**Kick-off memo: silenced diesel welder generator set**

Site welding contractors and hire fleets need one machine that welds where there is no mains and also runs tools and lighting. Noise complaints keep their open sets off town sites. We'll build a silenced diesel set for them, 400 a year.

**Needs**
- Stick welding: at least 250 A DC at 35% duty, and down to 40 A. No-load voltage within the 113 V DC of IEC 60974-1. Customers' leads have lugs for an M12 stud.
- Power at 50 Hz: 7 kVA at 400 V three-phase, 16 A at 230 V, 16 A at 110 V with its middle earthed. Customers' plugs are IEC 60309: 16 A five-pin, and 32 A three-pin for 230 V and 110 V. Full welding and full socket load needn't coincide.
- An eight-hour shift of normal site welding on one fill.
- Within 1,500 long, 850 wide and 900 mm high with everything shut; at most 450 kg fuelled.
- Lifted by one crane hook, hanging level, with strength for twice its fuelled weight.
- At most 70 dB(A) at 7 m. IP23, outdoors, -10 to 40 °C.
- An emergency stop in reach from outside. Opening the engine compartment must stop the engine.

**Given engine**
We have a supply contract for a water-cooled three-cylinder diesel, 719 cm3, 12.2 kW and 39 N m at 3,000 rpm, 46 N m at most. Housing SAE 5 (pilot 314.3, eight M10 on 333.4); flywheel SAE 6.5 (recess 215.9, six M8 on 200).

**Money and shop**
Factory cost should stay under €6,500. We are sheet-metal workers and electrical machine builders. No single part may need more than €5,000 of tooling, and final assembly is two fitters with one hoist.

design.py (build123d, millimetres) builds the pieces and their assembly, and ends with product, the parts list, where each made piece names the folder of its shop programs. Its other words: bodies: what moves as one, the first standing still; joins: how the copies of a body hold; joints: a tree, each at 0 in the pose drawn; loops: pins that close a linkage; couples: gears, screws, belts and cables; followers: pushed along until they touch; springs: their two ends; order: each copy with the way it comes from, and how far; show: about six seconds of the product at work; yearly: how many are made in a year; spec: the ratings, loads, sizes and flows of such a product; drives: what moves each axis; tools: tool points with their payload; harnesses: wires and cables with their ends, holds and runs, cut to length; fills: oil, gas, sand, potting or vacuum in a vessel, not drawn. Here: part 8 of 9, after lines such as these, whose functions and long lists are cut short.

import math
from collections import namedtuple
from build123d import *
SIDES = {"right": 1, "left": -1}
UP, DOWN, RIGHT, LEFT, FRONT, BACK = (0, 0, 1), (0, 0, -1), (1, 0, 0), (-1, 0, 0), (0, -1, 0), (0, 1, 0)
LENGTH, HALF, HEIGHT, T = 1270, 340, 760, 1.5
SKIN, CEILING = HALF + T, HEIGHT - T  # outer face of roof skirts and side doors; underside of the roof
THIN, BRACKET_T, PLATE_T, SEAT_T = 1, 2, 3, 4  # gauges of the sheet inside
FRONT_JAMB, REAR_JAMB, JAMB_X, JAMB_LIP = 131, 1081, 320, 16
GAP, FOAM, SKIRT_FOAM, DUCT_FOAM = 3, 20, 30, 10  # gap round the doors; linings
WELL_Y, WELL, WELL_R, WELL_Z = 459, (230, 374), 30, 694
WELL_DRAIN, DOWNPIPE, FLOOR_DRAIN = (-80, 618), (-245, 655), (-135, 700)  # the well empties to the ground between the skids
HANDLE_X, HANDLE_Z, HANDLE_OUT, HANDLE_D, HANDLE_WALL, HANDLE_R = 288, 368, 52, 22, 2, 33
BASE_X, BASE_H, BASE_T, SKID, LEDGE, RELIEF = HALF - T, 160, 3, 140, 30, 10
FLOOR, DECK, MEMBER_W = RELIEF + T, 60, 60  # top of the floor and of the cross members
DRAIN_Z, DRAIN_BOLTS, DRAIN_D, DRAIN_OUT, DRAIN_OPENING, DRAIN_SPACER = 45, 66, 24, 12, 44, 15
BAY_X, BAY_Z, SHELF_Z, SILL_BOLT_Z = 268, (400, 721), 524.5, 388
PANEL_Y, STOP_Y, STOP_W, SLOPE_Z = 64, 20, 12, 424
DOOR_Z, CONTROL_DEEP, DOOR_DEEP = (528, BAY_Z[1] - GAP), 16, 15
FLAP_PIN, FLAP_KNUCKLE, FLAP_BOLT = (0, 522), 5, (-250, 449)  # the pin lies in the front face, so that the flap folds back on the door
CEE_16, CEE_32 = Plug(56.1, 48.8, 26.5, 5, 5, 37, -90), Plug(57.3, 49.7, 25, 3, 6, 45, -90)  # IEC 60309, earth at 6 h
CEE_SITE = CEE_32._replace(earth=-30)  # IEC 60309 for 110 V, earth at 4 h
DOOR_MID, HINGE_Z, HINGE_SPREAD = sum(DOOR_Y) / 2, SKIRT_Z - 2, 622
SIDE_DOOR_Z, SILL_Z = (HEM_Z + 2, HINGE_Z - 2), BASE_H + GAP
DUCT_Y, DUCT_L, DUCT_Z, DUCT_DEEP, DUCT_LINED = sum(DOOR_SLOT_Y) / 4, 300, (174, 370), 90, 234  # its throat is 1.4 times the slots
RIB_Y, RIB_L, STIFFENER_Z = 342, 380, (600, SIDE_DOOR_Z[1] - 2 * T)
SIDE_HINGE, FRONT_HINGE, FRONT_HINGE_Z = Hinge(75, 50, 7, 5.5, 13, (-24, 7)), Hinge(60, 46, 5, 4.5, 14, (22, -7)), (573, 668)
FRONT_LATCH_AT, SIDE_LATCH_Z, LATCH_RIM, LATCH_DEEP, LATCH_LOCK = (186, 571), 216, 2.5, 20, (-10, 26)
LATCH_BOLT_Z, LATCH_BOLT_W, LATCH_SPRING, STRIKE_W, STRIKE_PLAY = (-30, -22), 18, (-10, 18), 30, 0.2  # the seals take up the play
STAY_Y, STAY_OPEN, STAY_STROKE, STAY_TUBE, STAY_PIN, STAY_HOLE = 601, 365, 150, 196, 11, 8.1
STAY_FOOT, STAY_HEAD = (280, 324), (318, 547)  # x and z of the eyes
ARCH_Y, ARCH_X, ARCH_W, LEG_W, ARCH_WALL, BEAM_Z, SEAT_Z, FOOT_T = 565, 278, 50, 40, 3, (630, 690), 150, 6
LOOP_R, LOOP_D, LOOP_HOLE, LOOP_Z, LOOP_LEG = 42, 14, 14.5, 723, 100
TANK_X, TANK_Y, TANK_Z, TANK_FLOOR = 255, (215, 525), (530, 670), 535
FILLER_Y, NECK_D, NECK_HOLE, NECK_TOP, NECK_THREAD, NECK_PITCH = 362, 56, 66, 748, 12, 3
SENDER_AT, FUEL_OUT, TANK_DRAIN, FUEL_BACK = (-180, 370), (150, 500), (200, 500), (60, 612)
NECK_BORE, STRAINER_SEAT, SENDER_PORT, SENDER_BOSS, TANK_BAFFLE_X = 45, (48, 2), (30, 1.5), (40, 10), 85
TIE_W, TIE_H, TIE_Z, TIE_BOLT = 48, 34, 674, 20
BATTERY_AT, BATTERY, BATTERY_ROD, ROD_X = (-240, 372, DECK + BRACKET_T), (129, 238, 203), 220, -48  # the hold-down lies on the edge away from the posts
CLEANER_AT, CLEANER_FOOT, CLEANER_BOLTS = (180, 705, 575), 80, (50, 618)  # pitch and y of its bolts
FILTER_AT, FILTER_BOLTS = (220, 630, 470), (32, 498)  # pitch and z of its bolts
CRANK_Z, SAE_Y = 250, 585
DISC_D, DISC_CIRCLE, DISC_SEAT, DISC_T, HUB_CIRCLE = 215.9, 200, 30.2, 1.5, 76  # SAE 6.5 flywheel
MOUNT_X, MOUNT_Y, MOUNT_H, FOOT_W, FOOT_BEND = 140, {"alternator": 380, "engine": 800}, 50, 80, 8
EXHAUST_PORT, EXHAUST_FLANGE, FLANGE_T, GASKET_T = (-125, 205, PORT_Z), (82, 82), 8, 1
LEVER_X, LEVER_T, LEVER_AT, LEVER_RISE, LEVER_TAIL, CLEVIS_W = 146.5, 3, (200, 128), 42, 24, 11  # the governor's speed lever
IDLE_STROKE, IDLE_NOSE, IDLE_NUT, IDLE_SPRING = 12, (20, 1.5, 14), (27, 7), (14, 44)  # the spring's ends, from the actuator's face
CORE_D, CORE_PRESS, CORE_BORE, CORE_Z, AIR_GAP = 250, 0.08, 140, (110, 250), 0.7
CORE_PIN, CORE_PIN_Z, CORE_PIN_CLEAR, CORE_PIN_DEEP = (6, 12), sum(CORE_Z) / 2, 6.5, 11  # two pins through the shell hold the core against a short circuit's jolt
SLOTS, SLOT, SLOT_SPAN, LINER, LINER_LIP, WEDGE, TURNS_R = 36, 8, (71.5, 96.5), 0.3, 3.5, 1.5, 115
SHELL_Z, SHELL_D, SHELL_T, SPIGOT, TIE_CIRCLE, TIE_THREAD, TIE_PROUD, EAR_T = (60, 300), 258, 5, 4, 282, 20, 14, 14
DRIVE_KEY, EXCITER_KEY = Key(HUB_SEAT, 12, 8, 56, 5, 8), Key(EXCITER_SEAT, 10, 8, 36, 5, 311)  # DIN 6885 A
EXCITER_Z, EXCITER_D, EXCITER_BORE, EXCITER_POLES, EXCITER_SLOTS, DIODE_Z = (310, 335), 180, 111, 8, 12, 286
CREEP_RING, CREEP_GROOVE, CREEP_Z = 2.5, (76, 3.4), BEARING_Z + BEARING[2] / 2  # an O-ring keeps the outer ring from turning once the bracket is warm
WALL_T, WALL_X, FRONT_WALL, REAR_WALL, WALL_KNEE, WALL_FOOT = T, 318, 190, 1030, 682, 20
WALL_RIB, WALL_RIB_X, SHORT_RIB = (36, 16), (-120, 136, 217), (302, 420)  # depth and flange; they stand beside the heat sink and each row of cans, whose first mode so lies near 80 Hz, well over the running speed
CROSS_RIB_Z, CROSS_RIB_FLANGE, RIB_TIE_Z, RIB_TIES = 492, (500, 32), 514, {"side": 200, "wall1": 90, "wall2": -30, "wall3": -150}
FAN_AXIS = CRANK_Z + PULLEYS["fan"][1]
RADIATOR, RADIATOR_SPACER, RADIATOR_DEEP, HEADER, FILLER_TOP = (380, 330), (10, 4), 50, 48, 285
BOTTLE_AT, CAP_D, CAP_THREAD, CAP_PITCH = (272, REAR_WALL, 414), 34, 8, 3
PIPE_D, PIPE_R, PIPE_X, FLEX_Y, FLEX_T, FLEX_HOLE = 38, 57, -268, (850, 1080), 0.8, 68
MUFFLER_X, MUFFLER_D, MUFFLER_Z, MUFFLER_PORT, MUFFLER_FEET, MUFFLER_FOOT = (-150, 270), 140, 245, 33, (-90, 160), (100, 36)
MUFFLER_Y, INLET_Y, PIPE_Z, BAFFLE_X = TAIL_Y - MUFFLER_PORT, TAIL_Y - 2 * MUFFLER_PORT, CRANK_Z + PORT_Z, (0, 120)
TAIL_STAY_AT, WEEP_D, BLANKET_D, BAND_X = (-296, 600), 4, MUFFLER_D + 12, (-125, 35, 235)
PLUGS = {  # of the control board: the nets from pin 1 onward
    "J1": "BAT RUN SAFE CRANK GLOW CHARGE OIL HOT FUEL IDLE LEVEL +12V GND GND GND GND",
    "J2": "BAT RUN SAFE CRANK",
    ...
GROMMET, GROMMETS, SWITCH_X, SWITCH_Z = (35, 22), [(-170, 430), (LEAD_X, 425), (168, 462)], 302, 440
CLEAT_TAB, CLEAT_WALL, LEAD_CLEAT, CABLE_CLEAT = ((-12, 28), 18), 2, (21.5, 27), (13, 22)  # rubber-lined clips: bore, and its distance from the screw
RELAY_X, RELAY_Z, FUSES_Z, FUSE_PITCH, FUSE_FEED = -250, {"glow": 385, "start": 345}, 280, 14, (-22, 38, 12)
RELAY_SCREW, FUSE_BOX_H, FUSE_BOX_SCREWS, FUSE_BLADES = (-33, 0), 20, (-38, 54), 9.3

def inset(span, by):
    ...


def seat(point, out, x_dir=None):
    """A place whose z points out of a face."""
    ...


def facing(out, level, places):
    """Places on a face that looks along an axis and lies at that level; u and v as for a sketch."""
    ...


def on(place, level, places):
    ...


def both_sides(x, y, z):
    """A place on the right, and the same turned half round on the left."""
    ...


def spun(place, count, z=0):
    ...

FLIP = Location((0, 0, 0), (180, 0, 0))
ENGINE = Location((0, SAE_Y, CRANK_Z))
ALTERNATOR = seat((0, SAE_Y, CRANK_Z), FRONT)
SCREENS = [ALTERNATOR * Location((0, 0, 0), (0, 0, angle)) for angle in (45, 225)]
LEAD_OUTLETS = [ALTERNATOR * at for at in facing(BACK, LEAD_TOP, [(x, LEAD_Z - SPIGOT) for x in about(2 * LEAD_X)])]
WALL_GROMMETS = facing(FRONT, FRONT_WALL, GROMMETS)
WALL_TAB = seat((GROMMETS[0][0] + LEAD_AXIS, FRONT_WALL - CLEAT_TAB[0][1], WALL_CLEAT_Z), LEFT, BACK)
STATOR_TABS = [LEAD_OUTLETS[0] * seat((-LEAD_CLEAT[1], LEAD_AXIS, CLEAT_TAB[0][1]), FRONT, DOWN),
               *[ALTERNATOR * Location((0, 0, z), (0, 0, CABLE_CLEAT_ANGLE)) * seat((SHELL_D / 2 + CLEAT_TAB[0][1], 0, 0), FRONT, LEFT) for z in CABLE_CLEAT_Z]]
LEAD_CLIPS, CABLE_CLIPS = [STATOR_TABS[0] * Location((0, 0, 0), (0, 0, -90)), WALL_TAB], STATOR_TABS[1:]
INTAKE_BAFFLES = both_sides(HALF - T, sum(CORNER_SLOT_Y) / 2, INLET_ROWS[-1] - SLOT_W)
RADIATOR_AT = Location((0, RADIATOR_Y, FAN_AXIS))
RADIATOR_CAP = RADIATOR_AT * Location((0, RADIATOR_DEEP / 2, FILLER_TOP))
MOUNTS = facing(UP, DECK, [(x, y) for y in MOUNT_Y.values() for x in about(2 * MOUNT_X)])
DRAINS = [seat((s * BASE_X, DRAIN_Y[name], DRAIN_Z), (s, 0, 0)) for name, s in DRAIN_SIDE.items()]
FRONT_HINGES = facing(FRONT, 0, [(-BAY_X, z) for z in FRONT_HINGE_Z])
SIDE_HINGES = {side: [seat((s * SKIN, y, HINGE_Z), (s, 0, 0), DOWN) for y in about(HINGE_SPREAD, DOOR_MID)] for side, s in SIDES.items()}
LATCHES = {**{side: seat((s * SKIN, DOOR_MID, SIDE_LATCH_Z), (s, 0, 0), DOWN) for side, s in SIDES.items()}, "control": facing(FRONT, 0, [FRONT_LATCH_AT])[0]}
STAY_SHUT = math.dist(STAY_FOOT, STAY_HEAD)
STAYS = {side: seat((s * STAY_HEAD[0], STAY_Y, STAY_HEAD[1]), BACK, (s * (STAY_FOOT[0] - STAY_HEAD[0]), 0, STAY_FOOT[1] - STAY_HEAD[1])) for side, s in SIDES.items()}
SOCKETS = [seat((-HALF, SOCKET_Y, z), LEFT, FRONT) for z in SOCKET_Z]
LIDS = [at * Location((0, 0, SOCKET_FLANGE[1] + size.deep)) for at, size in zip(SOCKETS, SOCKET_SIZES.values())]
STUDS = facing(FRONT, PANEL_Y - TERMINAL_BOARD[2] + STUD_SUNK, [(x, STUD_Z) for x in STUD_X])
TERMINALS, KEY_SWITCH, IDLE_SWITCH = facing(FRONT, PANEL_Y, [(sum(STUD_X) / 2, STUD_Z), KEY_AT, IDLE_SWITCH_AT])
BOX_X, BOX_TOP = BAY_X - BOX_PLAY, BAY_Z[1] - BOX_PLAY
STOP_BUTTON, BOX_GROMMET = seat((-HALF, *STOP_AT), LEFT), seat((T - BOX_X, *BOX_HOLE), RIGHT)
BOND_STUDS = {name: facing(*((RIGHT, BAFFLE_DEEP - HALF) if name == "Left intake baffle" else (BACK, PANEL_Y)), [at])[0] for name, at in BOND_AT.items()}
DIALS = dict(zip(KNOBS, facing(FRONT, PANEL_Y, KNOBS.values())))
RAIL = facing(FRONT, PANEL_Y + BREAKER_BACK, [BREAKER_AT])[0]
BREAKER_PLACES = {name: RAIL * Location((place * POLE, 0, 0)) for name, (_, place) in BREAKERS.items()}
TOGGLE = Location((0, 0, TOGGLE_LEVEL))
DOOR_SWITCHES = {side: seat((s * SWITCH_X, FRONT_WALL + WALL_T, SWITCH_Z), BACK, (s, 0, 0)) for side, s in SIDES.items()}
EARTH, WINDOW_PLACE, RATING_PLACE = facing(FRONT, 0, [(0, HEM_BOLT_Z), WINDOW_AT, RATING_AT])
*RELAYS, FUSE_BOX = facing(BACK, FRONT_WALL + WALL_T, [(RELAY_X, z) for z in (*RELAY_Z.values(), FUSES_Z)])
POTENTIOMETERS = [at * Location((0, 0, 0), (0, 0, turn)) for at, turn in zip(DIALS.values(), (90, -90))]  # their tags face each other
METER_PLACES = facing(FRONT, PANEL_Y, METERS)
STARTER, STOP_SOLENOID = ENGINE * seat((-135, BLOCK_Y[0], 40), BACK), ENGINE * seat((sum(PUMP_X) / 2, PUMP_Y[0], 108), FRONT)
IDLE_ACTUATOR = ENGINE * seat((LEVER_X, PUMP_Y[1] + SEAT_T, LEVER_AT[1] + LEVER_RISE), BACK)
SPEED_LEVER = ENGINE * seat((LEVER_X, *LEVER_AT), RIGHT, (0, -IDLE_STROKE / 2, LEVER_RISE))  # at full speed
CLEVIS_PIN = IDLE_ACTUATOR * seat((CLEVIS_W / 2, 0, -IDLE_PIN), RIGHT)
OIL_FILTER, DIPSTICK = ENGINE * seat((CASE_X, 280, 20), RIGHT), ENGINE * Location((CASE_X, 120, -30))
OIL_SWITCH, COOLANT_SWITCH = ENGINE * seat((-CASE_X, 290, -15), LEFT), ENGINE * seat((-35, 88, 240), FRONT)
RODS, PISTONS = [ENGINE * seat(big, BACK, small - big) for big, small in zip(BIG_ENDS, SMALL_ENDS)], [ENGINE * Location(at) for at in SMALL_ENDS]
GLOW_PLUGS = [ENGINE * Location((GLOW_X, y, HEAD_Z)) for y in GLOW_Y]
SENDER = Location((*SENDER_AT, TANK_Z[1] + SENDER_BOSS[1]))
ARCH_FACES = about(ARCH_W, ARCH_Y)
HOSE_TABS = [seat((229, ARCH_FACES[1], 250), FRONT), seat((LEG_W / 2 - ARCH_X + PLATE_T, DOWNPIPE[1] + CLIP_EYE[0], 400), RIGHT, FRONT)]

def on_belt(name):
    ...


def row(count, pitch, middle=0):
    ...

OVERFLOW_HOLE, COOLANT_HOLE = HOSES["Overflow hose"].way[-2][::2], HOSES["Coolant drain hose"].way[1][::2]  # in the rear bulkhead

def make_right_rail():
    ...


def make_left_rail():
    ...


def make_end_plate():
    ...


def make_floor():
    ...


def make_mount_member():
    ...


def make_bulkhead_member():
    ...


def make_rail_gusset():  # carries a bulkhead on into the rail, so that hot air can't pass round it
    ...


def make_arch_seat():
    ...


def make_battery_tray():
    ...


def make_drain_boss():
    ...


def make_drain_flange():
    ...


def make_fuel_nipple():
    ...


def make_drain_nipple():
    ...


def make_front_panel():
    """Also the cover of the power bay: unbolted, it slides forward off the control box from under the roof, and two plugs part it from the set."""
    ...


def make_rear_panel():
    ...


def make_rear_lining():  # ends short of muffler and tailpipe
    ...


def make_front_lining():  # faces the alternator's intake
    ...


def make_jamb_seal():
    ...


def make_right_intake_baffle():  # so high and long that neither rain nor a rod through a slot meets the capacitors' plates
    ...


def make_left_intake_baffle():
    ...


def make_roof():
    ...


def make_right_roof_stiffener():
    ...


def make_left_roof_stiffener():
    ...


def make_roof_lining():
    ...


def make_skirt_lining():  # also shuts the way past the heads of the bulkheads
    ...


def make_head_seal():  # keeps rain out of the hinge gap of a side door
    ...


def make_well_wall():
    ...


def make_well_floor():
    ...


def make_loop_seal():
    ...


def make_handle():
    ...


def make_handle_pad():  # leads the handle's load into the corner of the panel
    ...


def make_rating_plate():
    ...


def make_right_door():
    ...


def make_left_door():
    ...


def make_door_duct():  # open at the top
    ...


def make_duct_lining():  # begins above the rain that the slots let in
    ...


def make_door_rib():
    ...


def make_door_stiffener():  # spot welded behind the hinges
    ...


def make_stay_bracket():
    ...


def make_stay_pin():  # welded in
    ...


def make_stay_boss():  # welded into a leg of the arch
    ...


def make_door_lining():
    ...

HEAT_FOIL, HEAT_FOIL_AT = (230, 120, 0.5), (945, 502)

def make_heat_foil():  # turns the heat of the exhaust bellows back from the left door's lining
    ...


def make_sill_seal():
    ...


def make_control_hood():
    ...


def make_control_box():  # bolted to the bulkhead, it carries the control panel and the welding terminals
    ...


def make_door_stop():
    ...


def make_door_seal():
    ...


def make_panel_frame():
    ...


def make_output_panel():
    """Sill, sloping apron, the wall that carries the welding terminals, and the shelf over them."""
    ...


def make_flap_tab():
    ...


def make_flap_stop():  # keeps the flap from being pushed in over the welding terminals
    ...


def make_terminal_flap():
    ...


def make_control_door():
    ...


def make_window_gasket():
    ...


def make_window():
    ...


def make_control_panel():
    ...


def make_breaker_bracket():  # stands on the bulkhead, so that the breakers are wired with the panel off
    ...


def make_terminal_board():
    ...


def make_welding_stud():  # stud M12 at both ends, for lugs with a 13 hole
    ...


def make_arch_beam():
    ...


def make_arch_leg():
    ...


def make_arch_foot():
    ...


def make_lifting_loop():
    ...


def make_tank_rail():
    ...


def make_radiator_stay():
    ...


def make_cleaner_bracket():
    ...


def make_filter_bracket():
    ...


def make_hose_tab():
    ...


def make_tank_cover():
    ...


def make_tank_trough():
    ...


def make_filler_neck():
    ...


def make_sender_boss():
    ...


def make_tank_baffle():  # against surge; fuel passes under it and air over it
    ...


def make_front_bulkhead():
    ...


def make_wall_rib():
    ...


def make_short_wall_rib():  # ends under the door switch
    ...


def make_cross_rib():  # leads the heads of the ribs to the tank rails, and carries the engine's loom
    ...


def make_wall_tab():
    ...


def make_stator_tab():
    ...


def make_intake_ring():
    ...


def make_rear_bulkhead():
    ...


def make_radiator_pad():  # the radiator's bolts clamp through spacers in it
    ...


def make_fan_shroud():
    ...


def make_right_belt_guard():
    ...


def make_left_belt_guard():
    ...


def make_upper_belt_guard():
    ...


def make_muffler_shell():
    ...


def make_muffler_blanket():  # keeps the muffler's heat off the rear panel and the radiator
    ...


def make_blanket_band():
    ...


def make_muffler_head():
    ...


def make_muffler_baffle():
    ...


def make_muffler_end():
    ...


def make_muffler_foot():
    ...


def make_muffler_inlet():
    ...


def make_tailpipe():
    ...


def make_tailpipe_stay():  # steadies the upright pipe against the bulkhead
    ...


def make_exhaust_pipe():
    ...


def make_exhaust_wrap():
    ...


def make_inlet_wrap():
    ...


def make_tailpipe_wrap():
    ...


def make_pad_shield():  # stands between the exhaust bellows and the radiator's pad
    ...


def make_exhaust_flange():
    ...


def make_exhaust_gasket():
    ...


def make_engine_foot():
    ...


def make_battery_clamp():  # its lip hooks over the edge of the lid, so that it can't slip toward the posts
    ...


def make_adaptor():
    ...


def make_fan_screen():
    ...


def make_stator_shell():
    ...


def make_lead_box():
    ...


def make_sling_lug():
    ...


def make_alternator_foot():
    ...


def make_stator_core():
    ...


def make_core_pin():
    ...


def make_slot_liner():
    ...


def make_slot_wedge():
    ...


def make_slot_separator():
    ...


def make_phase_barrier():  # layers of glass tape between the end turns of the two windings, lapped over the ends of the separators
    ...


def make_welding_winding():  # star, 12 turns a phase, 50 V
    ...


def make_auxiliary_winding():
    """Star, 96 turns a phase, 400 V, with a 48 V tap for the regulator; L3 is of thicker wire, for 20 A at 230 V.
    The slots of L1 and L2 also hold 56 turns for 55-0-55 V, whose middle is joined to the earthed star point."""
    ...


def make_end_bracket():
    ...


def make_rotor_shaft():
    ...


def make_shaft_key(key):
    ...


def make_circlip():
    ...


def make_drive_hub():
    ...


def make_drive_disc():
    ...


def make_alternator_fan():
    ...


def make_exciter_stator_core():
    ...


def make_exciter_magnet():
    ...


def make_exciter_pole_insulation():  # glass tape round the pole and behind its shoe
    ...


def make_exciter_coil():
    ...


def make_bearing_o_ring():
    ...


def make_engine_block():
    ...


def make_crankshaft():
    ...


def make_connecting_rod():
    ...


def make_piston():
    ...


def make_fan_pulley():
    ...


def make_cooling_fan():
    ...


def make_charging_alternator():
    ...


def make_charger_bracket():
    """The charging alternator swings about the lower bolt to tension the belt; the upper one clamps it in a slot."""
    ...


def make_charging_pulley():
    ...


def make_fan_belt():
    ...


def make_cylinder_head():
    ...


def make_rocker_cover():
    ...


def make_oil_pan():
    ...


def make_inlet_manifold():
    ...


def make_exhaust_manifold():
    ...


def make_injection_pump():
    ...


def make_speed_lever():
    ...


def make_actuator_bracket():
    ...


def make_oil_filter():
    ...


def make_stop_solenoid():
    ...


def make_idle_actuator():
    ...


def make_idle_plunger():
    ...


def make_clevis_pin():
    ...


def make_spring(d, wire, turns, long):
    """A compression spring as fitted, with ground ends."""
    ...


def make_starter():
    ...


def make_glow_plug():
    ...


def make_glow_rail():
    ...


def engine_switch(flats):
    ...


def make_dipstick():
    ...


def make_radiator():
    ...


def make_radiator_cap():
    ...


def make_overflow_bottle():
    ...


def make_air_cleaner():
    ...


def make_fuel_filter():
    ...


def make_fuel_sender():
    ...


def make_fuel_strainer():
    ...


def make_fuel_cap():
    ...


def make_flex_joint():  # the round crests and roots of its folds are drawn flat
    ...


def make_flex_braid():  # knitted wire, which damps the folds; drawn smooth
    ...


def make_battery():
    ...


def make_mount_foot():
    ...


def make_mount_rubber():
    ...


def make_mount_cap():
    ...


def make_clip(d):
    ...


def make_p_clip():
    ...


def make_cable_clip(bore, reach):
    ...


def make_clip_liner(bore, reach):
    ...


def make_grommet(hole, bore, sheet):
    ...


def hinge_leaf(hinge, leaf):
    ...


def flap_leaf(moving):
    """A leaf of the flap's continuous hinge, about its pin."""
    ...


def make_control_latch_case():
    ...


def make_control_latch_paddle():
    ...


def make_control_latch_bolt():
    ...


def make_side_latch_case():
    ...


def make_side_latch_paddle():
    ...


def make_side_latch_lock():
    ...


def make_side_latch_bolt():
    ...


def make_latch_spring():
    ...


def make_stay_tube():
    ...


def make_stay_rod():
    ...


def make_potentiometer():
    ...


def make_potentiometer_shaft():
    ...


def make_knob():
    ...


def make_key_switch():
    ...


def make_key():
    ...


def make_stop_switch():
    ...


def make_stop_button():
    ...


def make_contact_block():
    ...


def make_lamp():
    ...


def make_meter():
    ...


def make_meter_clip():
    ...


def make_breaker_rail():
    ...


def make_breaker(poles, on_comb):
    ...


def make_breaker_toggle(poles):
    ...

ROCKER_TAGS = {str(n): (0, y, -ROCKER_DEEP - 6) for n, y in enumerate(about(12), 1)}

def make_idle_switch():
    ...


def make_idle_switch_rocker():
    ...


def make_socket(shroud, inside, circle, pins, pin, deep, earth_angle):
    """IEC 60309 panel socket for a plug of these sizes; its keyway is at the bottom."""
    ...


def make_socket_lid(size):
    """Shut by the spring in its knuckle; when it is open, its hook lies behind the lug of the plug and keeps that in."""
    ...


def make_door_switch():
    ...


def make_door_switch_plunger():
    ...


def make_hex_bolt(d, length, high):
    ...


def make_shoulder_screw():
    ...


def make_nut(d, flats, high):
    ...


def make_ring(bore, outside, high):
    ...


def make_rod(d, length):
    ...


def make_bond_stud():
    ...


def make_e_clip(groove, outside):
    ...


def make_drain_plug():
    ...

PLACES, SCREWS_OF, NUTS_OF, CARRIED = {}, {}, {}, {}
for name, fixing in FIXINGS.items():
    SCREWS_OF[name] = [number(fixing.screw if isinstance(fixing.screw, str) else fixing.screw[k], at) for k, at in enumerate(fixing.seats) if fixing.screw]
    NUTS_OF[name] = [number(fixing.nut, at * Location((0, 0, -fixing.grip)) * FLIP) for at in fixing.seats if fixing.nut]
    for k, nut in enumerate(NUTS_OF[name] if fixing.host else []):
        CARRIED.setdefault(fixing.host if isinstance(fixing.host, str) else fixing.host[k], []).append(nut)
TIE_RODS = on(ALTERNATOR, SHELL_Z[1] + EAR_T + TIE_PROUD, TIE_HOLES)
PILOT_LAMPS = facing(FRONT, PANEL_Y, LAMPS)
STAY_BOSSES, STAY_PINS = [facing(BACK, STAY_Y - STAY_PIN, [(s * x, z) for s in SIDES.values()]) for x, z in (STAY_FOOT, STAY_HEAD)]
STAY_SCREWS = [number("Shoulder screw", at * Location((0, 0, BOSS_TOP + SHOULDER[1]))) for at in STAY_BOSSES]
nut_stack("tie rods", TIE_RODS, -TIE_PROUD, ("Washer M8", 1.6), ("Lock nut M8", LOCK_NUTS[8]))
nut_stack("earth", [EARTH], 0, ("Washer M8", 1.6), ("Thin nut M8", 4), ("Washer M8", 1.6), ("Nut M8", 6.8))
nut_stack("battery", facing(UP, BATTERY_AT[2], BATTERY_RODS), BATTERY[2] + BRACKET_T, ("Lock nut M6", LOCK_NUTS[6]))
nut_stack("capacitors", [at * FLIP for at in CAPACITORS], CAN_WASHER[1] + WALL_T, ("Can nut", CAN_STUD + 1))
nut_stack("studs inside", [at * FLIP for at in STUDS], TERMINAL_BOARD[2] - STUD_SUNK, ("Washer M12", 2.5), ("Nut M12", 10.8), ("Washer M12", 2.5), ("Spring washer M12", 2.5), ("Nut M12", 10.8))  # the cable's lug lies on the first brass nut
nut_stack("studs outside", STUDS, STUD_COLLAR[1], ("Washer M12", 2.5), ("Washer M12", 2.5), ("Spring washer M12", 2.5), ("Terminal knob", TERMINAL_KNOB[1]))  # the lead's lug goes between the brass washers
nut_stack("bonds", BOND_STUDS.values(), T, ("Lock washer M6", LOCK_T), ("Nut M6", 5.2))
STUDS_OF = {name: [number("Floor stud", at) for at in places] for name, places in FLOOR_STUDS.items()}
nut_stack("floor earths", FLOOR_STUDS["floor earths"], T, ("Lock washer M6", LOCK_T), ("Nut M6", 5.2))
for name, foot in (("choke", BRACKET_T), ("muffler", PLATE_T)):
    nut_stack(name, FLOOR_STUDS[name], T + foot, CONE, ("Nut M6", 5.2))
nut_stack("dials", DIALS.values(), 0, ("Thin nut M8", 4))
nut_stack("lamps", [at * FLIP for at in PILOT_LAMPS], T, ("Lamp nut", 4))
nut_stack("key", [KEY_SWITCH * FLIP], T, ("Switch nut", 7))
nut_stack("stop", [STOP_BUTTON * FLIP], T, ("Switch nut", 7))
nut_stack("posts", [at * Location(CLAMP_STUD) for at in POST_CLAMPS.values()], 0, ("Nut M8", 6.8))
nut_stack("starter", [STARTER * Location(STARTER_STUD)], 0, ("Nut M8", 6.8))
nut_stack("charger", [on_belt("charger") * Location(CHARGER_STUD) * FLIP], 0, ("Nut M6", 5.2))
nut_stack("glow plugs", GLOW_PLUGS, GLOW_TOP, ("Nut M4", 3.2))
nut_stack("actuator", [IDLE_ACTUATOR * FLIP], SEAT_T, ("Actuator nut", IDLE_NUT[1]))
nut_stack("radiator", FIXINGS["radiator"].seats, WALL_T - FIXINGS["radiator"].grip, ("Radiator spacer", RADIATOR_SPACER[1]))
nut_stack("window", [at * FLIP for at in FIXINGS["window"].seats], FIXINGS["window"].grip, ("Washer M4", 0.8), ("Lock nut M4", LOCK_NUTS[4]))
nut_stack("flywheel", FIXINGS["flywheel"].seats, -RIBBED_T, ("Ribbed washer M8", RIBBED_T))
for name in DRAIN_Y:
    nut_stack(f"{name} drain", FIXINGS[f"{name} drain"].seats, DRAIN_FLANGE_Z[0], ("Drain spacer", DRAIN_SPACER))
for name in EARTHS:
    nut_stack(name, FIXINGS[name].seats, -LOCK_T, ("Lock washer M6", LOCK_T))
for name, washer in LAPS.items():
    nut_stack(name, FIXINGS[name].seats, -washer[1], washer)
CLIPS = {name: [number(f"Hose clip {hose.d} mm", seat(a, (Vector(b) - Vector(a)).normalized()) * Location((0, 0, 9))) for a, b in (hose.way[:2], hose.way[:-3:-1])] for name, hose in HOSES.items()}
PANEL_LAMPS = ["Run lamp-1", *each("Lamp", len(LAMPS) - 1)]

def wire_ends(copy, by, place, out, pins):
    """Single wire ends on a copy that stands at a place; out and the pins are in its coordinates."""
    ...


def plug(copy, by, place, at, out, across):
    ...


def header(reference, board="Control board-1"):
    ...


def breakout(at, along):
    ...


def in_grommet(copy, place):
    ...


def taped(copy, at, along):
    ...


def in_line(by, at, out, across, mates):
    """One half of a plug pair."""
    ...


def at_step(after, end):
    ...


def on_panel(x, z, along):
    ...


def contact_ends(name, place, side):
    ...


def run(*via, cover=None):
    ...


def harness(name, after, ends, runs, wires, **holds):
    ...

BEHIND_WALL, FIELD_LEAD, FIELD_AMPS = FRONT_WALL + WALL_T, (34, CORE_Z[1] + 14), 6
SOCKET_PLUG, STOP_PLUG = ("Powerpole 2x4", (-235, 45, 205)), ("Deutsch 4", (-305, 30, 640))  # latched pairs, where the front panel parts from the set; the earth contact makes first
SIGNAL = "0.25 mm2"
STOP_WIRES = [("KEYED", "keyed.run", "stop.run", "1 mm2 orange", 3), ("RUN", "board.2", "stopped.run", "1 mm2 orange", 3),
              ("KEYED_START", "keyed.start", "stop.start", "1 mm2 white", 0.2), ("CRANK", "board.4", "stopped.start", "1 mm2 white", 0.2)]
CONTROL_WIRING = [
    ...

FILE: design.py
    # Every loom has a loop behind the control panel, which can so be drawn 180 forward, well out of its box, to be unplugged.
    harness("Key", "@control box", {
        "board": header("J2"), "key": contact_ends("Contact block", KEY_SWITCH, -1), "keyed": contact_ends("Contact block", KEY_SWITCH, 1),
        "plug": at_step("@control end", in_line(*STOP_PLUG, UP, RIGHT, "Stop.plug")),
    }, [
        run("board", 31, "fork"), run("fork", 290, (228, 104, 592), (205, 125, 548), (150, 135, 544), (125, 90, 560), "panel", cover="sleeve"),
        run("panel", 120, (105, 100, 655), "keyed"), run("panel", 150, (118, 95, 635), (100, 112, 575), "key"),
        run("fork", 125, (238, 105, 675), "roof1", 145, "roof2", 145, "roof3", 145, "roof4", 95, (-235, 125, 700), "side", 290, (-300, 160, 660), (-300, 125, 650), (-300, 90, 705), (-303, 45, 712), "plug", cover="sleeve"),
    ], [
        ["BAT", "board.1", "key.run", "1 mm2 red", 3], ["SAFE", "board.3", "key.start", "1 mm2 grey", 0.2],
        *[[net, source, f"plug.{n}", size, amps] for n, (net, source, _, size, amps) in enumerate(STOP_WIRES, 1)],
    ], fork=breakout((232, 128, 623), FRONT), panel=on_panel(120, 600, UP), side=in_grommet("Box grommet-1", BOX_GROMMET),
        **{f"roof{n}": taped("Control box-1", (x, 100, BOX_TOP - T - 3.5), LEFT) for n, x in enumerate(row(4, -140, 5), 1)}),
    harness("Stop", "Stop contact block-1", {  # wired on the bench
        "plug": in_line(*STOP_PLUG, DOWN, RIGHT, "Key.plug"), "stop": contact_ends("Stop contact block", STOP_BUTTON, -1), "stopped": contact_ends("Stop contact block", STOP_BUTTON, 1),
    }, [run("plug", 70, "hood"), run("hood", 140, (-285, 55, 520), "stopped"), run("hood", 150, (-285, 55, 600), (-290, 70, 655), "stop")],
        [[net, f"plug.{n}", contact, size, amps] for n, (net, _, contact, size, amps) in enumerate(STOP_WIRES, 1)], hood=taped("Control hood-1", (-BAY_X - T - 3, 30, 560), UP)),
    harness("Idle switch", "@control box", {"board": header("J10"), "switch": wire_ends("Idle switch-1", "solder", IDLE_SWITCH, DOWN, ROCKER_TAGS)},
            [run("board", 290, (222, 140, 690), (252, 140, 620), (250, 105, 570), (222, 78, 575), "panel", 100, (208, 112, 650), "switch", cover="sleeve")],
            [[net, f"board.{n}", f"switch.{n}", f"{SIGNAL} pink", 0.01] for n, net in enumerate(PLUGS["J10"].split(), 1)], panel=on_panel(218, 610, UP)),
    harness("Dials", "@control box", {
        "board": header("J3"), **{f"dial{n}": wire_ends(f"Potentiometer-{n}", "solder", at, FRONT, {str(k): (x, -17, -7) for k, x in enumerate(row(3, 7.5), 1)}) for n, at in enumerate(POTENTIOMETERS, 1)},
    }, [run("board", 310, (70, 148, 706), (-40, 150, 706), (-75, 130, 706), (-35, 105, 704), "panel", cover="sleeve"), run("panel", 55, "dial1"), run("panel", 55, "dial2")],
        [[net, f"board.{k + 1}", f"dial{k // 3 + 1}.{k % 3 + 1}", f"{SIGNAL} {('black', 'white', 'red')[k % 3]}", 0.01] for k, net in enumerate(PLUGS["J3"].split())],
        panel=on_panel(-28, 665, DOWN)),
    harness("Meters", "@control box", {"board": header("J4"), **{f"meter{n}": plug(f"Meter-{n}", "JST XH 3", at, (0, 10, -40), DOWN, RIGHT) for n, at in enumerate(METER_PLACES, 1)}},
            [run("board", 400, (100, 135, 700), (-60, 138, 696), (-150, 125, 704), (-130, 90, 700), "panel", cover="sleeve"), run("panel", 115, (-130, 125, 640), "meter1"), run("panel", 140, (-115, 105, 648), (-100, 135, 672), "meter2")],
            [[net, f"board.{k + 1}", f"meter{k // 5 + 1}.{k % 5 + 1}", f"{SIGNAL} {('red', 'yellow', 'black')[k % 5]}", 0.1] for k, net in enumerate(PLUGS["J4"].split()) if net != "-"],
            panel=on_panel(-119, 672, DOWN)),
    harness("Lamps", "@control box", {
        "board": header("J5"), **{f"lamp{n}": wire_ends(lamp, "lead", at, DOWN, {"1": (-1.5, 0, -24), "2": (1.5, 0, -24)}) for n, (lamp, at) in enumerate(zip(PANEL_LAMPS, PILOT_LAMPS), 1)},
    }, [run("board", 300, (184, 140, 680), (175, 145, 600), (160, 105, 600), (160, 85, 665), "panel", 65, "fork", cover="sleeve"),
        run("fork", 85, "lamp1"), run("fork", 130, "lamp2"), run("fork", 95, "lamp3"), run("fork", 65, "lamp4"), run("fork", 40, "lamp5")],
        [[net, f"board.{k + 1}", f"lamp{k // 2 + 1}.{k % 2 + 1}", f"{SIGNAL} {('red', 'black')[k % 2]}", 0.02] for k, net in enumerate(PLUGS["J5"].split())],
        panel=on_panel(135, 685, LEFT), fork=breakout((105, 118, 690), LEFT)),
]


def copies(piece, places):
    return [place * piece for place in places]


def in_muffler(x):
    return seat((x, MUFFLER_Y, MUFFLER_Z), RIGHT)


if __name__ == "__main__":
    side_hinges, side_latches = sum(SIDE_HINGES.values(), []), [LATCHES[side] for side in SIDES]
    fuses = on(FUSE_BOX, FUSE_BOX_H, [(FUSE_FEED[0], y) for y in row(4, FUSE_PITCH)])
    assembly = Compound(children=[
        Location() * make_floor(),  # Floor-1
        Location() * make_right_rail(),  # Right rail-1
        Location() * make_left_rail(),  # Left rail-1
        *copies(make_end_plate(), [Location(), Location((0, LENGTH, 0), (0, 0, 180))]),  # End plate
        *copies(make_mount_member(), [Location((0, y, DECK)) for y in MOUNT_Y.values()]),  # Mount member
        *copies(make_bulkhead_member(), [Location((0, y + WALL_FOOT, DECK)) for y in (FRONT_WALL, REAR_WALL)]),  # Bulkhead member
        *copies(make_arch_seat(), both_sides(ARCH_X, ARCH_Y, SEAT_Z)),  # Arch seat
        *copies(make_rail_gusset(), [at for y in (FRONT_WALL, REAR_WALL) for at in both_sides(0, y + WALL_T / 2, 0)]),  # Rail gusset
        Location(BATTERY_AT) * make_battery_tray(),  # Battery tray-1
        *copies(make_drain_boss(), DRAINS),  # Drain boss
        *copies(make_drain_flange(), DRAINS),  # Drain flange
        *copies(make_ring(6.4, 12, DRAIN_SPACER), PLACES["Drain spacer"]),  # Drain spacer
        *copies(make_drain_plug(), [at * Location((0, 0, DRAIN_OUT)) for at in DRAINS]),  # Drain plug
        *copies(make_drain_nipple(), [seat((*TANK_DRAIN, TANK_FLOOR), DOWN), seat((*WELL_DRAIN, WELL_Z), DOWN), seat((*FLOOR_DRAIN, FLOOR), UP)]),  # Drain nipple
        Location() * make_front_panel(),  # Front panel-1
        Location() * make_rear_panel(),  # Rear panel-1
        Location((0, T + FOAM / 2, 0), (0, 0, 90)) * make_front_lining(),  # Front lining-1
        Location((0, LENGTH - T, 0)) * make_rear_lining(),  # Rear lining-1
        *copies(make_jamb_seal(), [at for y in inset((FRONT_JAMB, REAR_JAMB), JAMB_LIP / 2 + 1) for at in both_sides(JAMB_X + T, y, SILL_Z)]),  # Jamb seal
        INTAKE_BAFFLES[0] * make_right_intake_baffle(),  # Right intake baffle-1
        INTAKE_BAFFLES[1] * make_left_intake_baffle(),  # Left intake baffle-1
        Location() * make_roof(),  # Roof-1
        Location() * make_right_roof_stiffener(),  # Right roof stiffener-1
        Location() * make_left_roof_stiffener(),  # Left roof stiffener-1
        Location((0, 0, CEILING)) * make_roof_lining(),  # Roof lining-1
        *copies(make_skirt_lining(), [Location((s * (HALF - BRACKET_T - SKIRT_FOAM / 2), 0, 0)) for s in SIDES.values()]),  # Skirt lining
        *copies(make_head_seal(), [Location((s * (SKIN - DOOR_DEEP + 5), 0, 0)) for s in SIDES.values()]),  # Head seal
        *copies(make_well_wall(), spun(Location((0, WELL_Y, WELL_Z)), 2)),  # Well wall
        Location((0, WELL_Y, WELL_Z)) * make_well_floor(),  # Well floor-1
        Location((0, FILLER_Y, WELL_Z + T)) * make_grommet(NECK_HOLE, NECK_D, T),  # Neck grommet-1
        Location((0, ARCH_Y, BEAM_Z[1])) * make_loop_seal(),  # Loop seal-1
        Location((0, 0, HANDLE_Z)) * make_handle(),  # Handle-1
        *copies(make_handle_pad(), [Location((s * HANDLE_X, T, HANDLE_Z), (0, 90 - 90 * s, 0)) for s in SIDES.values()]),  # Handle pad
        RATING_PLACE * make_rating_plate(),  # Rating plate-1
        Location() * make_right_door(),  # Right door-1
        Location() * make_left_door(),  # Left door-1
        *copies(make_door_duct(), both_sides(HALF, DUCT_Y, DUCT_Z[0])),  # Door duct
        *copies(make_duct_lining(), both_sides(HALF, DUCT_Y, 0)),  # Duct lining
        *copies(make_door_rib(), both_sides(HALF, RIB_Y, SILL_Z + 4)),  # Door rib
        *copies(make_door_stiffener(), both_sides(HALF, DOOR_MID, 0)),  # Door stiffener
        *copies(make_door_lining(), [Location((s * (HALF - FOAM / 2), 0, 0)) for s in SIDES.values()]),  # Door lining
        facing(RIGHT, FOAM - HALF, [HEAT_FOIL_AT])[0] * make_heat_foil(),  # Heat foil-1
        *copies(make_sill_seal(), both_sides(HALF, DOOR_MID, SIDE_DOOR_Z[0] + 2)),  # Sill seal
        *copies(make_stay_bracket(), [Location((s * HALF, STAY_Y - STAY_PIN, STAY_HEAD[1]), (0, 90 - 90 * s, 0)) for s in SIDES.values()]),  # Stay bracket
        *copies(make_stay_pin(), STAY_PINS),  # Stay pin
        *copies(make_e_clip(5, 11), [at * Location((0, 0, STAY_PIN + 3.35)) for at in STAY_PINS]),  # Stay clip
        *copies(make_stay_boss(), STAY_BOSSES),  # Stay boss
        *copies(make_shoulder_screw(), PLACES["Shoulder screw"]),  # Shoulder screw
        *copies(make_stay_tube(), STAYS.values()),  # Stay tube
        *copies(make_stay_rod(), [at * Location((STAY_SHUT - STAY_OPEN, 0, 0)) for at in STAYS.values()]),  # Stay rod
        *copies(hinge_leaf(SIDE_HINGE, -1), side_hinges),  # Side hinge fixed leaf
        *copies(hinge_leaf(SIDE_HINGE, 1), side_hinges),  # Side hinge moving leaf
        *copies(make_side_latch_case(), side_latches),  # Side latch case
        *copies(make_side_latch_paddle(), side_latches),  # Side latch paddle
        *copies(make_side_latch_bolt(), side_latches),  # Side latch bolt
        *copies(make_side_latch_lock(), [at * Location(LATCH_LOCK) for at in side_latches]),  # Side latch lock
        *copies(make_latch_spring(), [at * seat((LATCH_SPRING[0], 0, sum(LATCH_BOLT_Z) / 2), RIGHT) for at in side_latches]),  # Side latch spring
        Location() * make_control_hood(),  # Control hood-1
        Location() * make_control_box(),  # Control box-1
        Location((0, STOP_Y, 0)) * make_door_stop(),  # Door stop-1
        Location((0, STOP_Y, 0)) * make_door_seal(),  # Door seal-1
        Location((0, PANEL_Y + T, 0)) * make_panel_frame(),  # Panel frame-1
        Location() * make_output_panel(),  # Output panel-1
        Location() * make_flap_tab(),  # Flap tab-1
        Location() * make_flap_stop(),  # Flap stop-1
        Location() * make_terminal_flap(),  # Terminal flap-1
        Location((0, *FLAP_PIN)) * flap_leaf(False),  # Flap hinge fixed leaf-1
        Location((0, *FLAP_PIN)) * flap_leaf(True),  # Flap hinge moving leaf-1
        Location() * make_control_door(),  # Control door-1
        WINDOW_PLACE * make_window_gasket(),  # Window gasket-1
        WINDOW_PLACE * make_window(),  # Window-1
        *copies(hinge_leaf(FRONT_HINGE, -1), FRONT_HINGES),  # Control hinge fixed leaf
        *copies(hinge_leaf(FRONT_HINGE, 1), FRONT_HINGES),  # Control hinge moving leaf
        LATCHES["control"] * make_control_latch_case(),  # Control latch case-1
        LATCHES["control"] * make_control_latch_paddle(),  # Control latch paddle-1
        LATCHES["control"] * make_control_latch_bolt(),  # Control latch bolt-1
        LATCHES["control"] * seat((LATCH_SPRING[0], 0, sum(LATCH_BOLT_Z) / 2), RIGHT) * make_latch_spring(),  # Control latch spring-1
        Location((0, PANEL_Y, 0)) * make_control_panel(),  # Control panel-1
        *copies(make_potentiometer(), POTENTIOMETERS),  # Potentiometer
        *copies(make_potentiometer_shaft(), DIALS.values()),  # Potentiometer shaft
        *copies(make_knob(), DIALS.values()),  # Knob
        KEY_SWITCH * make_key_switch(),  # Key switch-1
        KEY_SWITCH * make_key(),  # Key-1
        STOP_BUTTON * make_stop_switch(),  # Stop switch-1
        STOP_BUTTON * make_stop_button(),  # Stop button-1
        KEY_SWITCH * make_contact_block(),  # Contact block-1
        STOP_BUTTON * make_contact_block(),  # Stop contact block-1
        PILOT_LAMPS[0] * make_lamp(),  # Run lamp-1
        *copies(make_lamp(), PILOT_LAMPS[1:]),  # Lamp
        *copies(make_meter(), METER_PLACES),  # Meter
        *copies(make_meter_clip(), METER_PLACES),  # Meter clip
        RAIL * make_breaker_bracket(),  # Breaker bracket-1
        RAIL * make_breaker_rail(),  # Breaker rail-1
        BREAKER_PLACES["Leakage breaker"] * make_breaker(4, 3),  # Leakage breaker-1
        BREAKER_PLACES["Leakage breaker"] * TOGGLE * make_breaker_toggle(4),  # Leakage breaker toggle-1
        BREAKER_PLACES["Three-phase breaker"] * make_breaker(3, 3),  # Three-phase breaker-1
        BREAKER_PLACES["Three-phase breaker"] * TOGGLE * make_breaker_toggle(3),  # Three-phase breaker toggle-1
        BREAKER_PLACES["Single-phase breaker"] * make_breaker(1, 1),  # Single-phase breaker-1
        BREAKER_PLACES["Single-phase breaker"] * TOGGLE * make_breaker_toggle(1),  # Single-phase breaker toggle-1
        BREAKER_PLACES["Site breaker"] * make_breaker(2, 0),  # Site breaker-1
        BREAKER_PLACES["Site breaker"] * TOGGLE * make_breaker_toggle(2),  # Site breaker toggle-1
        IDLE_SWITCH * make_idle_switch(),  # Idle switch-1
        IDLE_SWITCH * make_idle_switch_rocker(),  # Idle switch rocker-1
        SOCKETS[0] * make_socket(*CEE_16),  # Three-phase socket-1
        LIDS[0] * make_socket_lid(CEE_16),  # Three-phase socket lid-1
        SOCKETS[1] * make_socket(*CEE_32),  # Single-phase socket-1
        LIDS[1] * make_socket_lid(CEE_32),  # Single-phase socket lid-1
        SOCKETS[2] * make_socket(*CEE_SITE),  # Site socket-1
        LIDS[2] * make_socket_lid(CEE_SITE),  # Site socket lid-1
        *copies(make_bond_stud(), BOND_STUDS.values()),  # Bond stud
        *copies(make_bond_stud(), PLACES["Floor stud"]),  # Floor stud
        TERMINALS * make_terminal_board(),  # Terminal board-1

        *copies(make_welding_stud(), STUDS),  # Welding stud
        EARTH * Location((0, 0, -T - BASE_T)) * FLIP * make_hex_bolt(8, 20, 5.3),  # Earth stud-1
        Location((0, ARCH_Y, sum(BEAM_Z) / 2)) * make_arch_beam(),  # Arch beam-1
        *copies(make_arch_leg(), both_sides(ARCH_X, ARCH_Y, SEAT_Z)),  # Arch leg
        *copies(make_arch_foot(), both_sides(ARCH_X, ARCH_Y, SEAT_Z)),  # Arch foot
        Location((0, ARCH_Y, LOOP_Z)) * make_lifting_loop(),  # Lifting loop-1
        *copies(make_tank_rail(), [Location((s * ARCH_X, FRONT_WALL + WALL_T, TANK_Z[0])) for s in SIDES.values()]),  # Tank rail
        *copies(make_radiator_stay(), [Location((s * ARCH_X, REAR_WALL, TIE_Z), (0, 0, 180)) for s in SIDES.values()]),  # Radiator stay
        Location((CLEANER_AT[0], ARCH_Y, BEAM_Z[0])) * make_cleaner_bracket(),  # Cleaner bracket-1
        Location((FILTER_AT[0], ARCH_FACES[1], FILTER_AT[2])) * make_filter_bracket(),  # Filter bracket-1
        *copies(make_hose_tab(), HOSE_TABS),  # Hose tab
        *copies(make_p_clip(), HOSE_TABS),  # P-clip
        Location() * make_tank_cover(),  # Tank cover-1
        Location() * make_tank_trough(),  # Tank trough-1
        *copies(make_tank_baffle(), both_sides(TANK_BAFFLE_X, sum(TANK_Y) / 2, TANK_FLOOR)),  # Tank baffle
        Location((0, FILLER_Y, TANK_Z[1])) * make_filler_neck(),  # Filler neck-1
        Location((*SENDER_AT, TANK_Z[1])) * make_sender_boss(),  # Sender boss-1
        SENDER * make_fuel_sender(),  # Fuel sender-1
        *copies(make_fuel_nipple(), facing(DOWN, TANK_FLOOR, [FUEL_OUT]) + facing(BACK, TANK_Y[1], [FUEL_BACK])),  # Fuel nipple
        Location((0, FILLER_Y, NECK_TOP)) * make_fuel_cap(),  # Fuel cap-1
        Location((0, FILLER_Y, NECK_TOP - STRAINER_SEAT[1])) * make_fuel_strainer(),  # Fuel strainer-1
        Location(FILTER_AT) * make_fuel_filter(),  # Fuel filter-1
        Location(CLEANER_AT) * make_air_cleaner(),  # Air cleaner-1
        Location(BATTERY_AT) * make_battery(),  # Battery-1
        Location(BATTERY_AT) * Location((0, 0, BATTERY[2])) * make_battery_clamp(),  # Battery clamp-1
        Location() * make_front_bulkhead(),  # Front bulkhead-1
        *copies(make_wall_rib(), [Location((x, BEHIND_WALL, DECK + WALL_T)) for x in WALL_RIB_X]),  # Wall rib
        Location((SHORT_RIB[0], BEHIND_WALL, DECK + WALL_T)) * make_short_wall_rib(),  # Short wall rib-1
        Location((0, BEHIND_WALL, CROSS_RIB_Z)) * make_cross_rib(),  # Cross rib-1
        WALL_TAB * make_wall_tab(),  # Wall tab-1
        *copies(make_stator_tab(), STATOR_TABS),  # Stator tab
        *copies(make_cable_clip(*LEAD_CLEAT), LEAD_CLIPS),  # Lead clip
        *copies(make_clip_liner(*LEAD_CLEAT), LEAD_CLIPS),  # Lead clip liner
        *copies(make_cable_clip(*CABLE_CLEAT), CABLE_CLIPS),  # Cable clip
        *copies(make_clip_liner(*CABLE_CLEAT), CABLE_CLIPS),  # Cable clip liner
        seat((0, FRONT_WALL + WALL_T, CRANK_Z), BACK) * make_intake_ring(),  # Intake ring-1
        *copies(make_grommet(*GROMMET, WALL_T), WALL_GROMMETS[:1] + LEAD_OUTLETS[:1]),  # Cable grommet
        *copies(make_grommet(GROMMET[0], 17, WALL_T), [WALL_GROMMETS[1], LEAD_OUTLETS[1]]),  # Stator grommet
        *copies(make_grommet(GROMMET[0], 14, WALL_T), WALL_GROMMETS[2:] + facing(FRONT, REAR_WALL, [OVERFLOW_HOLE])),  # Loom grommet
        BOX_GROMMET * make_grommet(GROMMET[0], 7, T),  # Box grommet-1
        facing(FRONT, REAR_WALL, [COOLANT_HOLE])[0] * make_grommet(GROMMET[0], 19, WALL_T),  # Hose grommet-1
        *copies(make_door_switch(), DOOR_SWITCHES.values()),  # Door switch
        *copies(make_door_switch_plunger(), DOOR_SWITCHES.values()),  # Door switch plunger
        Location() * make_rear_bulkhead(),  # Rear bulkhead-1
        Location((0, REAR_WALL, FAN_AXIS)) * make_fan_shroud(),  # Fan shroud-1
        Location() * make_right_belt_guard(),  # Right belt guard-1
        Location() * make_left_belt_guard(),  # Left belt guard-1
        Location() * make_upper_belt_guard(),  # Upper belt guard-1
        Location() * make_radiator_pad(),  # Radiator pad-1
        *copies(make_ring(6.4, *RADIATOR_SPACER), PLACES["Radiator spacer"]),  # Radiator spacer
        RADIATOR_AT * make_radiator(),  # Radiator-1
        RADIATOR_CAP * make_radiator_cap(),  # Radiator cap-1
        Location(BOTTLE_AT) * make_overflow_bottle(),  # Overflow bottle-1
        in_muffler(MUFFLER_X[0]) * make_muffler_shell(),  # Muffler shell-1
        in_muffler(MUFFLER_X[0]) * make_muffler_head(),  # Muffler head-1
        *copies(make_muffler_baffle(), [in_muffler(x) for x in BAFFLE_X]),  # Muffler baffle
        in_muffler(MUFFLER_X[1] - BRACKET_T) * make_muffler_end(),  # Muffler end-1
        *copies(make_muffler_foot(), [Location((x, MUFFLER_Y, FLOOR)) for x in MUFFLER_FEET]),  # Muffler foot
        Location((0, MUFFLER_Y, MUFFLER_Z)) * make_muffler_blanket(),  # Muffler blanket-1
        *copies(make_blanket_band(), [in_muffler(x) for x in BAND_X]),  # Blanket band
        Location() * make_muffler_inlet(),  # Muffler inlet-1
        Location() * make_tailpipe(),  # Tailpipe-1
        Location() * make_tailpipe_stay(),  # Tailpipe stay-1
        Location() * make_inlet_wrap(),  # Inlet wrap-1
        Location() * make_tailpipe_wrap(),  # Tailpipe wrap-1
        Location((0, REAR_WALL + WALL_T, PIPE_Z)) * make_pad_shield(),  # Pad shield-1
        ENGINE * make_exhaust_pipe(),  # Exhaust pipe-1
        ENGINE * make_exhaust_wrap(),  # Exhaust wrap-1
        ENGINE * Location(EXHAUST_PORT) * make_exhaust_flange(),  # Exhaust flange-1
        ENGINE * Location(EXHAUST_PORT) * make_exhaust_gasket(),  # Exhaust gasket-1
        seat((PIPE_X, FLEX_Y[0], PIPE_Z), BACK) * make_flex_joint(),  # Flex joint-1
        seat((PIPE_X, FLEX_Y[0], PIPE_Z), BACK) * make_flex_braid(),  # Flex braid-1
        seat((PIPE_X, FLEX_Y[1] - 12, PIPE_Z), BACK) * make_clip(PIPE_D + 2 * FLEX_T - 0.2),  # Exhaust clamp-1
        ENGINE * make_engine_block(),  # Engine block-1
        ENGINE * make_crankshaft(),  # Crankshaft-1
        *copies(make_connecting_rod(), RODS),  # Connecting rod
        *copies(make_piston(), PISTONS),  # Piston
        ENGINE * make_cylinder_head(),  # Cylinder head-1
        ENGINE * make_rocker_cover(),  # Rocker cover-1
        ENGINE * make_oil_pan(),  # Oil pan-1
        ENGINE * make_inlet_manifold(),  # Inlet manifold-1
        ENGINE * make_exhaust_manifold(),  # Exhaust manifold-1
        ENGINE * make_injection_pump(),  # Injection pump-1
        OIL_FILTER * make_oil_filter(),  # Oil filter-1
        STOP_SOLENOID * make_stop_solenoid(),  # Stop solenoid-1
        IDLE_ACTUATOR * make_idle_actuator(),  # Idle actuator-1
        IDLE_ACTUATOR * make_idle_plunger(),  # Idle plunger-1
        IDLE_ACTUATOR * Location((0, 0, -IDLE_SPRING[1])) * make_spring(16, 1.2, 6, IDLE_SPRING[1] - IDLE_SPRING[0]),  # Idle spring-1
        *copies(make_nut(IDLE_NOSE[0], *IDLE_NUT), PLACES["Actuator nut"]),  # Actuator nut
        ENGINE * make_actuator_bracket(),  # Actuator bracket-1
        SPEED_LEVER * make_speed_lever(),  # Speed lever-1
        CLEVIS_PIN * make_clevis_pin(),  # Clevis pin-1
        CLEVIS_PIN * Location((0, 0, -CLEVIS_W - 0.85)) * make_e_clip(4, 9),  # Clevis clip-1
        STARTER * make_starter(),  # Starter-1
        *copies(make_glow_plug(), GLOW_PLUGS),  # Glow plug
        ENGINE * make_glow_rail(),  # Glow rail-1
        OIL_SWITCH * engine_switch(22),  # Oil switch-1
        COOLANT_SWITCH * engine_switch(19),  # Coolant switch-1
        DIPSTICK * make_dipstick(),  # Dipstick-1
        on_belt("fan") * make_fan_pulley(),  # Fan pulley-1
        on_belt("fan") * make_cooling_fan(),  # Cooling fan-1
        on_belt("charger") * make_charging_alternator(),  # Charging alternator-1
        on_belt("charger") * make_charging_pulley(),  # Charging pulley-1
        ENGINE * make_charger_bracket(),  # Charger bracket-1
        ENGINE * make_fan_belt(),  # Fan belt-1
        *copies(make_engine_foot(), both_sides(0, MOUNT_Y["engine"], CRANK_Z)),  # Engine foot
        *copies(make_mount_foot(), MOUNTS),  # Mount foot
        *copies(make_mount_rubber(), MOUNTS),  # Mount rubber
        *copies(make_mount_cap(), MOUNTS),  # Mount cap
        ALTERNATOR * make_adaptor(),  # Adaptor-1
        *copies(make_fan_screen(), SCREENS),  # Fan screen
        ALTERNATOR * make_stator_shell(),  # Stator shell-1
        ALTERNATOR * make_alternator_foot(),  # Alternator foot-1
        ALTERNATOR * make_lead_box(),  # Lead box-1
        ALTERNATOR * make_sling_lug(),  # Sling lug-1
        ALTERNATOR * make_stator_core(),  # Stator core-1
        *copies(make_core_pin(), [ALTERNATOR * seat((s * SHELL_D / 2, 0, CORE_PIN_Z), (s, 0, 0)) for s in SIDES.values()]),  # Core pin
        *copies(make_slot_liner(), spun(ALTERNATOR, SLOTS)),  # Slot liner
        *copies(make_slot_wedge(), spun(ALTERNATOR, SLOTS)),  # Slot wedge
        *copies(make_slot_separator(), spun(ALTERNATOR, SLOTS)),  # Slot separator
        *copies(make_phase_barrier(), [ALTERNATOR * seat((0, 0, z), out) for z, out in zip(CORE_Z, (DOWN, UP))]),  # Phase barrier
        ALTERNATOR * make_welding_winding(),  # Welding winding-1
        ALTERNATOR * make_auxiliary_winding(),  # Auxiliary winding-1
        ALTERNATOR * make_end_bracket(),  # End bracket-1
        ALTERNATOR * make_exciter_stator_core(),  # Exciter stator core-1
        *copies(make_exciter_coil(), spun(ALTERNATOR, EXCITER_POLES, sum(EXCITER_Z) / 2)),  # Exciter coil
        *copies(make_exciter_pole_insulation(), spun(ALTERNATOR, EXCITER_POLES, sum(EXCITER_Z) / 2)),  # Exciter pole insulation
        *copies(make_exciter_magnet(), spun(ALTERNATOR, 2)),  # Exciter magnet
        ALTERNATOR * Location((0, 0, CREEP_Z)) * make_bearing_o_ring(),  # Bearing O-ring-1
        *copies(make_rod(8, 285), TIE_RODS),  # Tie rod
        ALTERNATOR * make_rotor_shaft(),  # Rotor shaft-1
        ALTERNATOR * make_shaft_key(DRIVE_KEY),  # Shaft key-1
        ALTERNATOR * make_shaft_key(EXCITER_KEY),  # Exciter key-1
        ALTERNATOR * make_circlip(),  # Circlip-1
        ALTERNATOR * make_drive_hub(),  # Drive hub-1
        *copies(make_drive_disc(), [ALTERNATOR * Location((0, 0, k * DISC_T - DISC_SEAT)) for k in range(2)]),  # Drive disc
        ALTERNATOR * make_alternator_fan(),  # Alternator fan-1
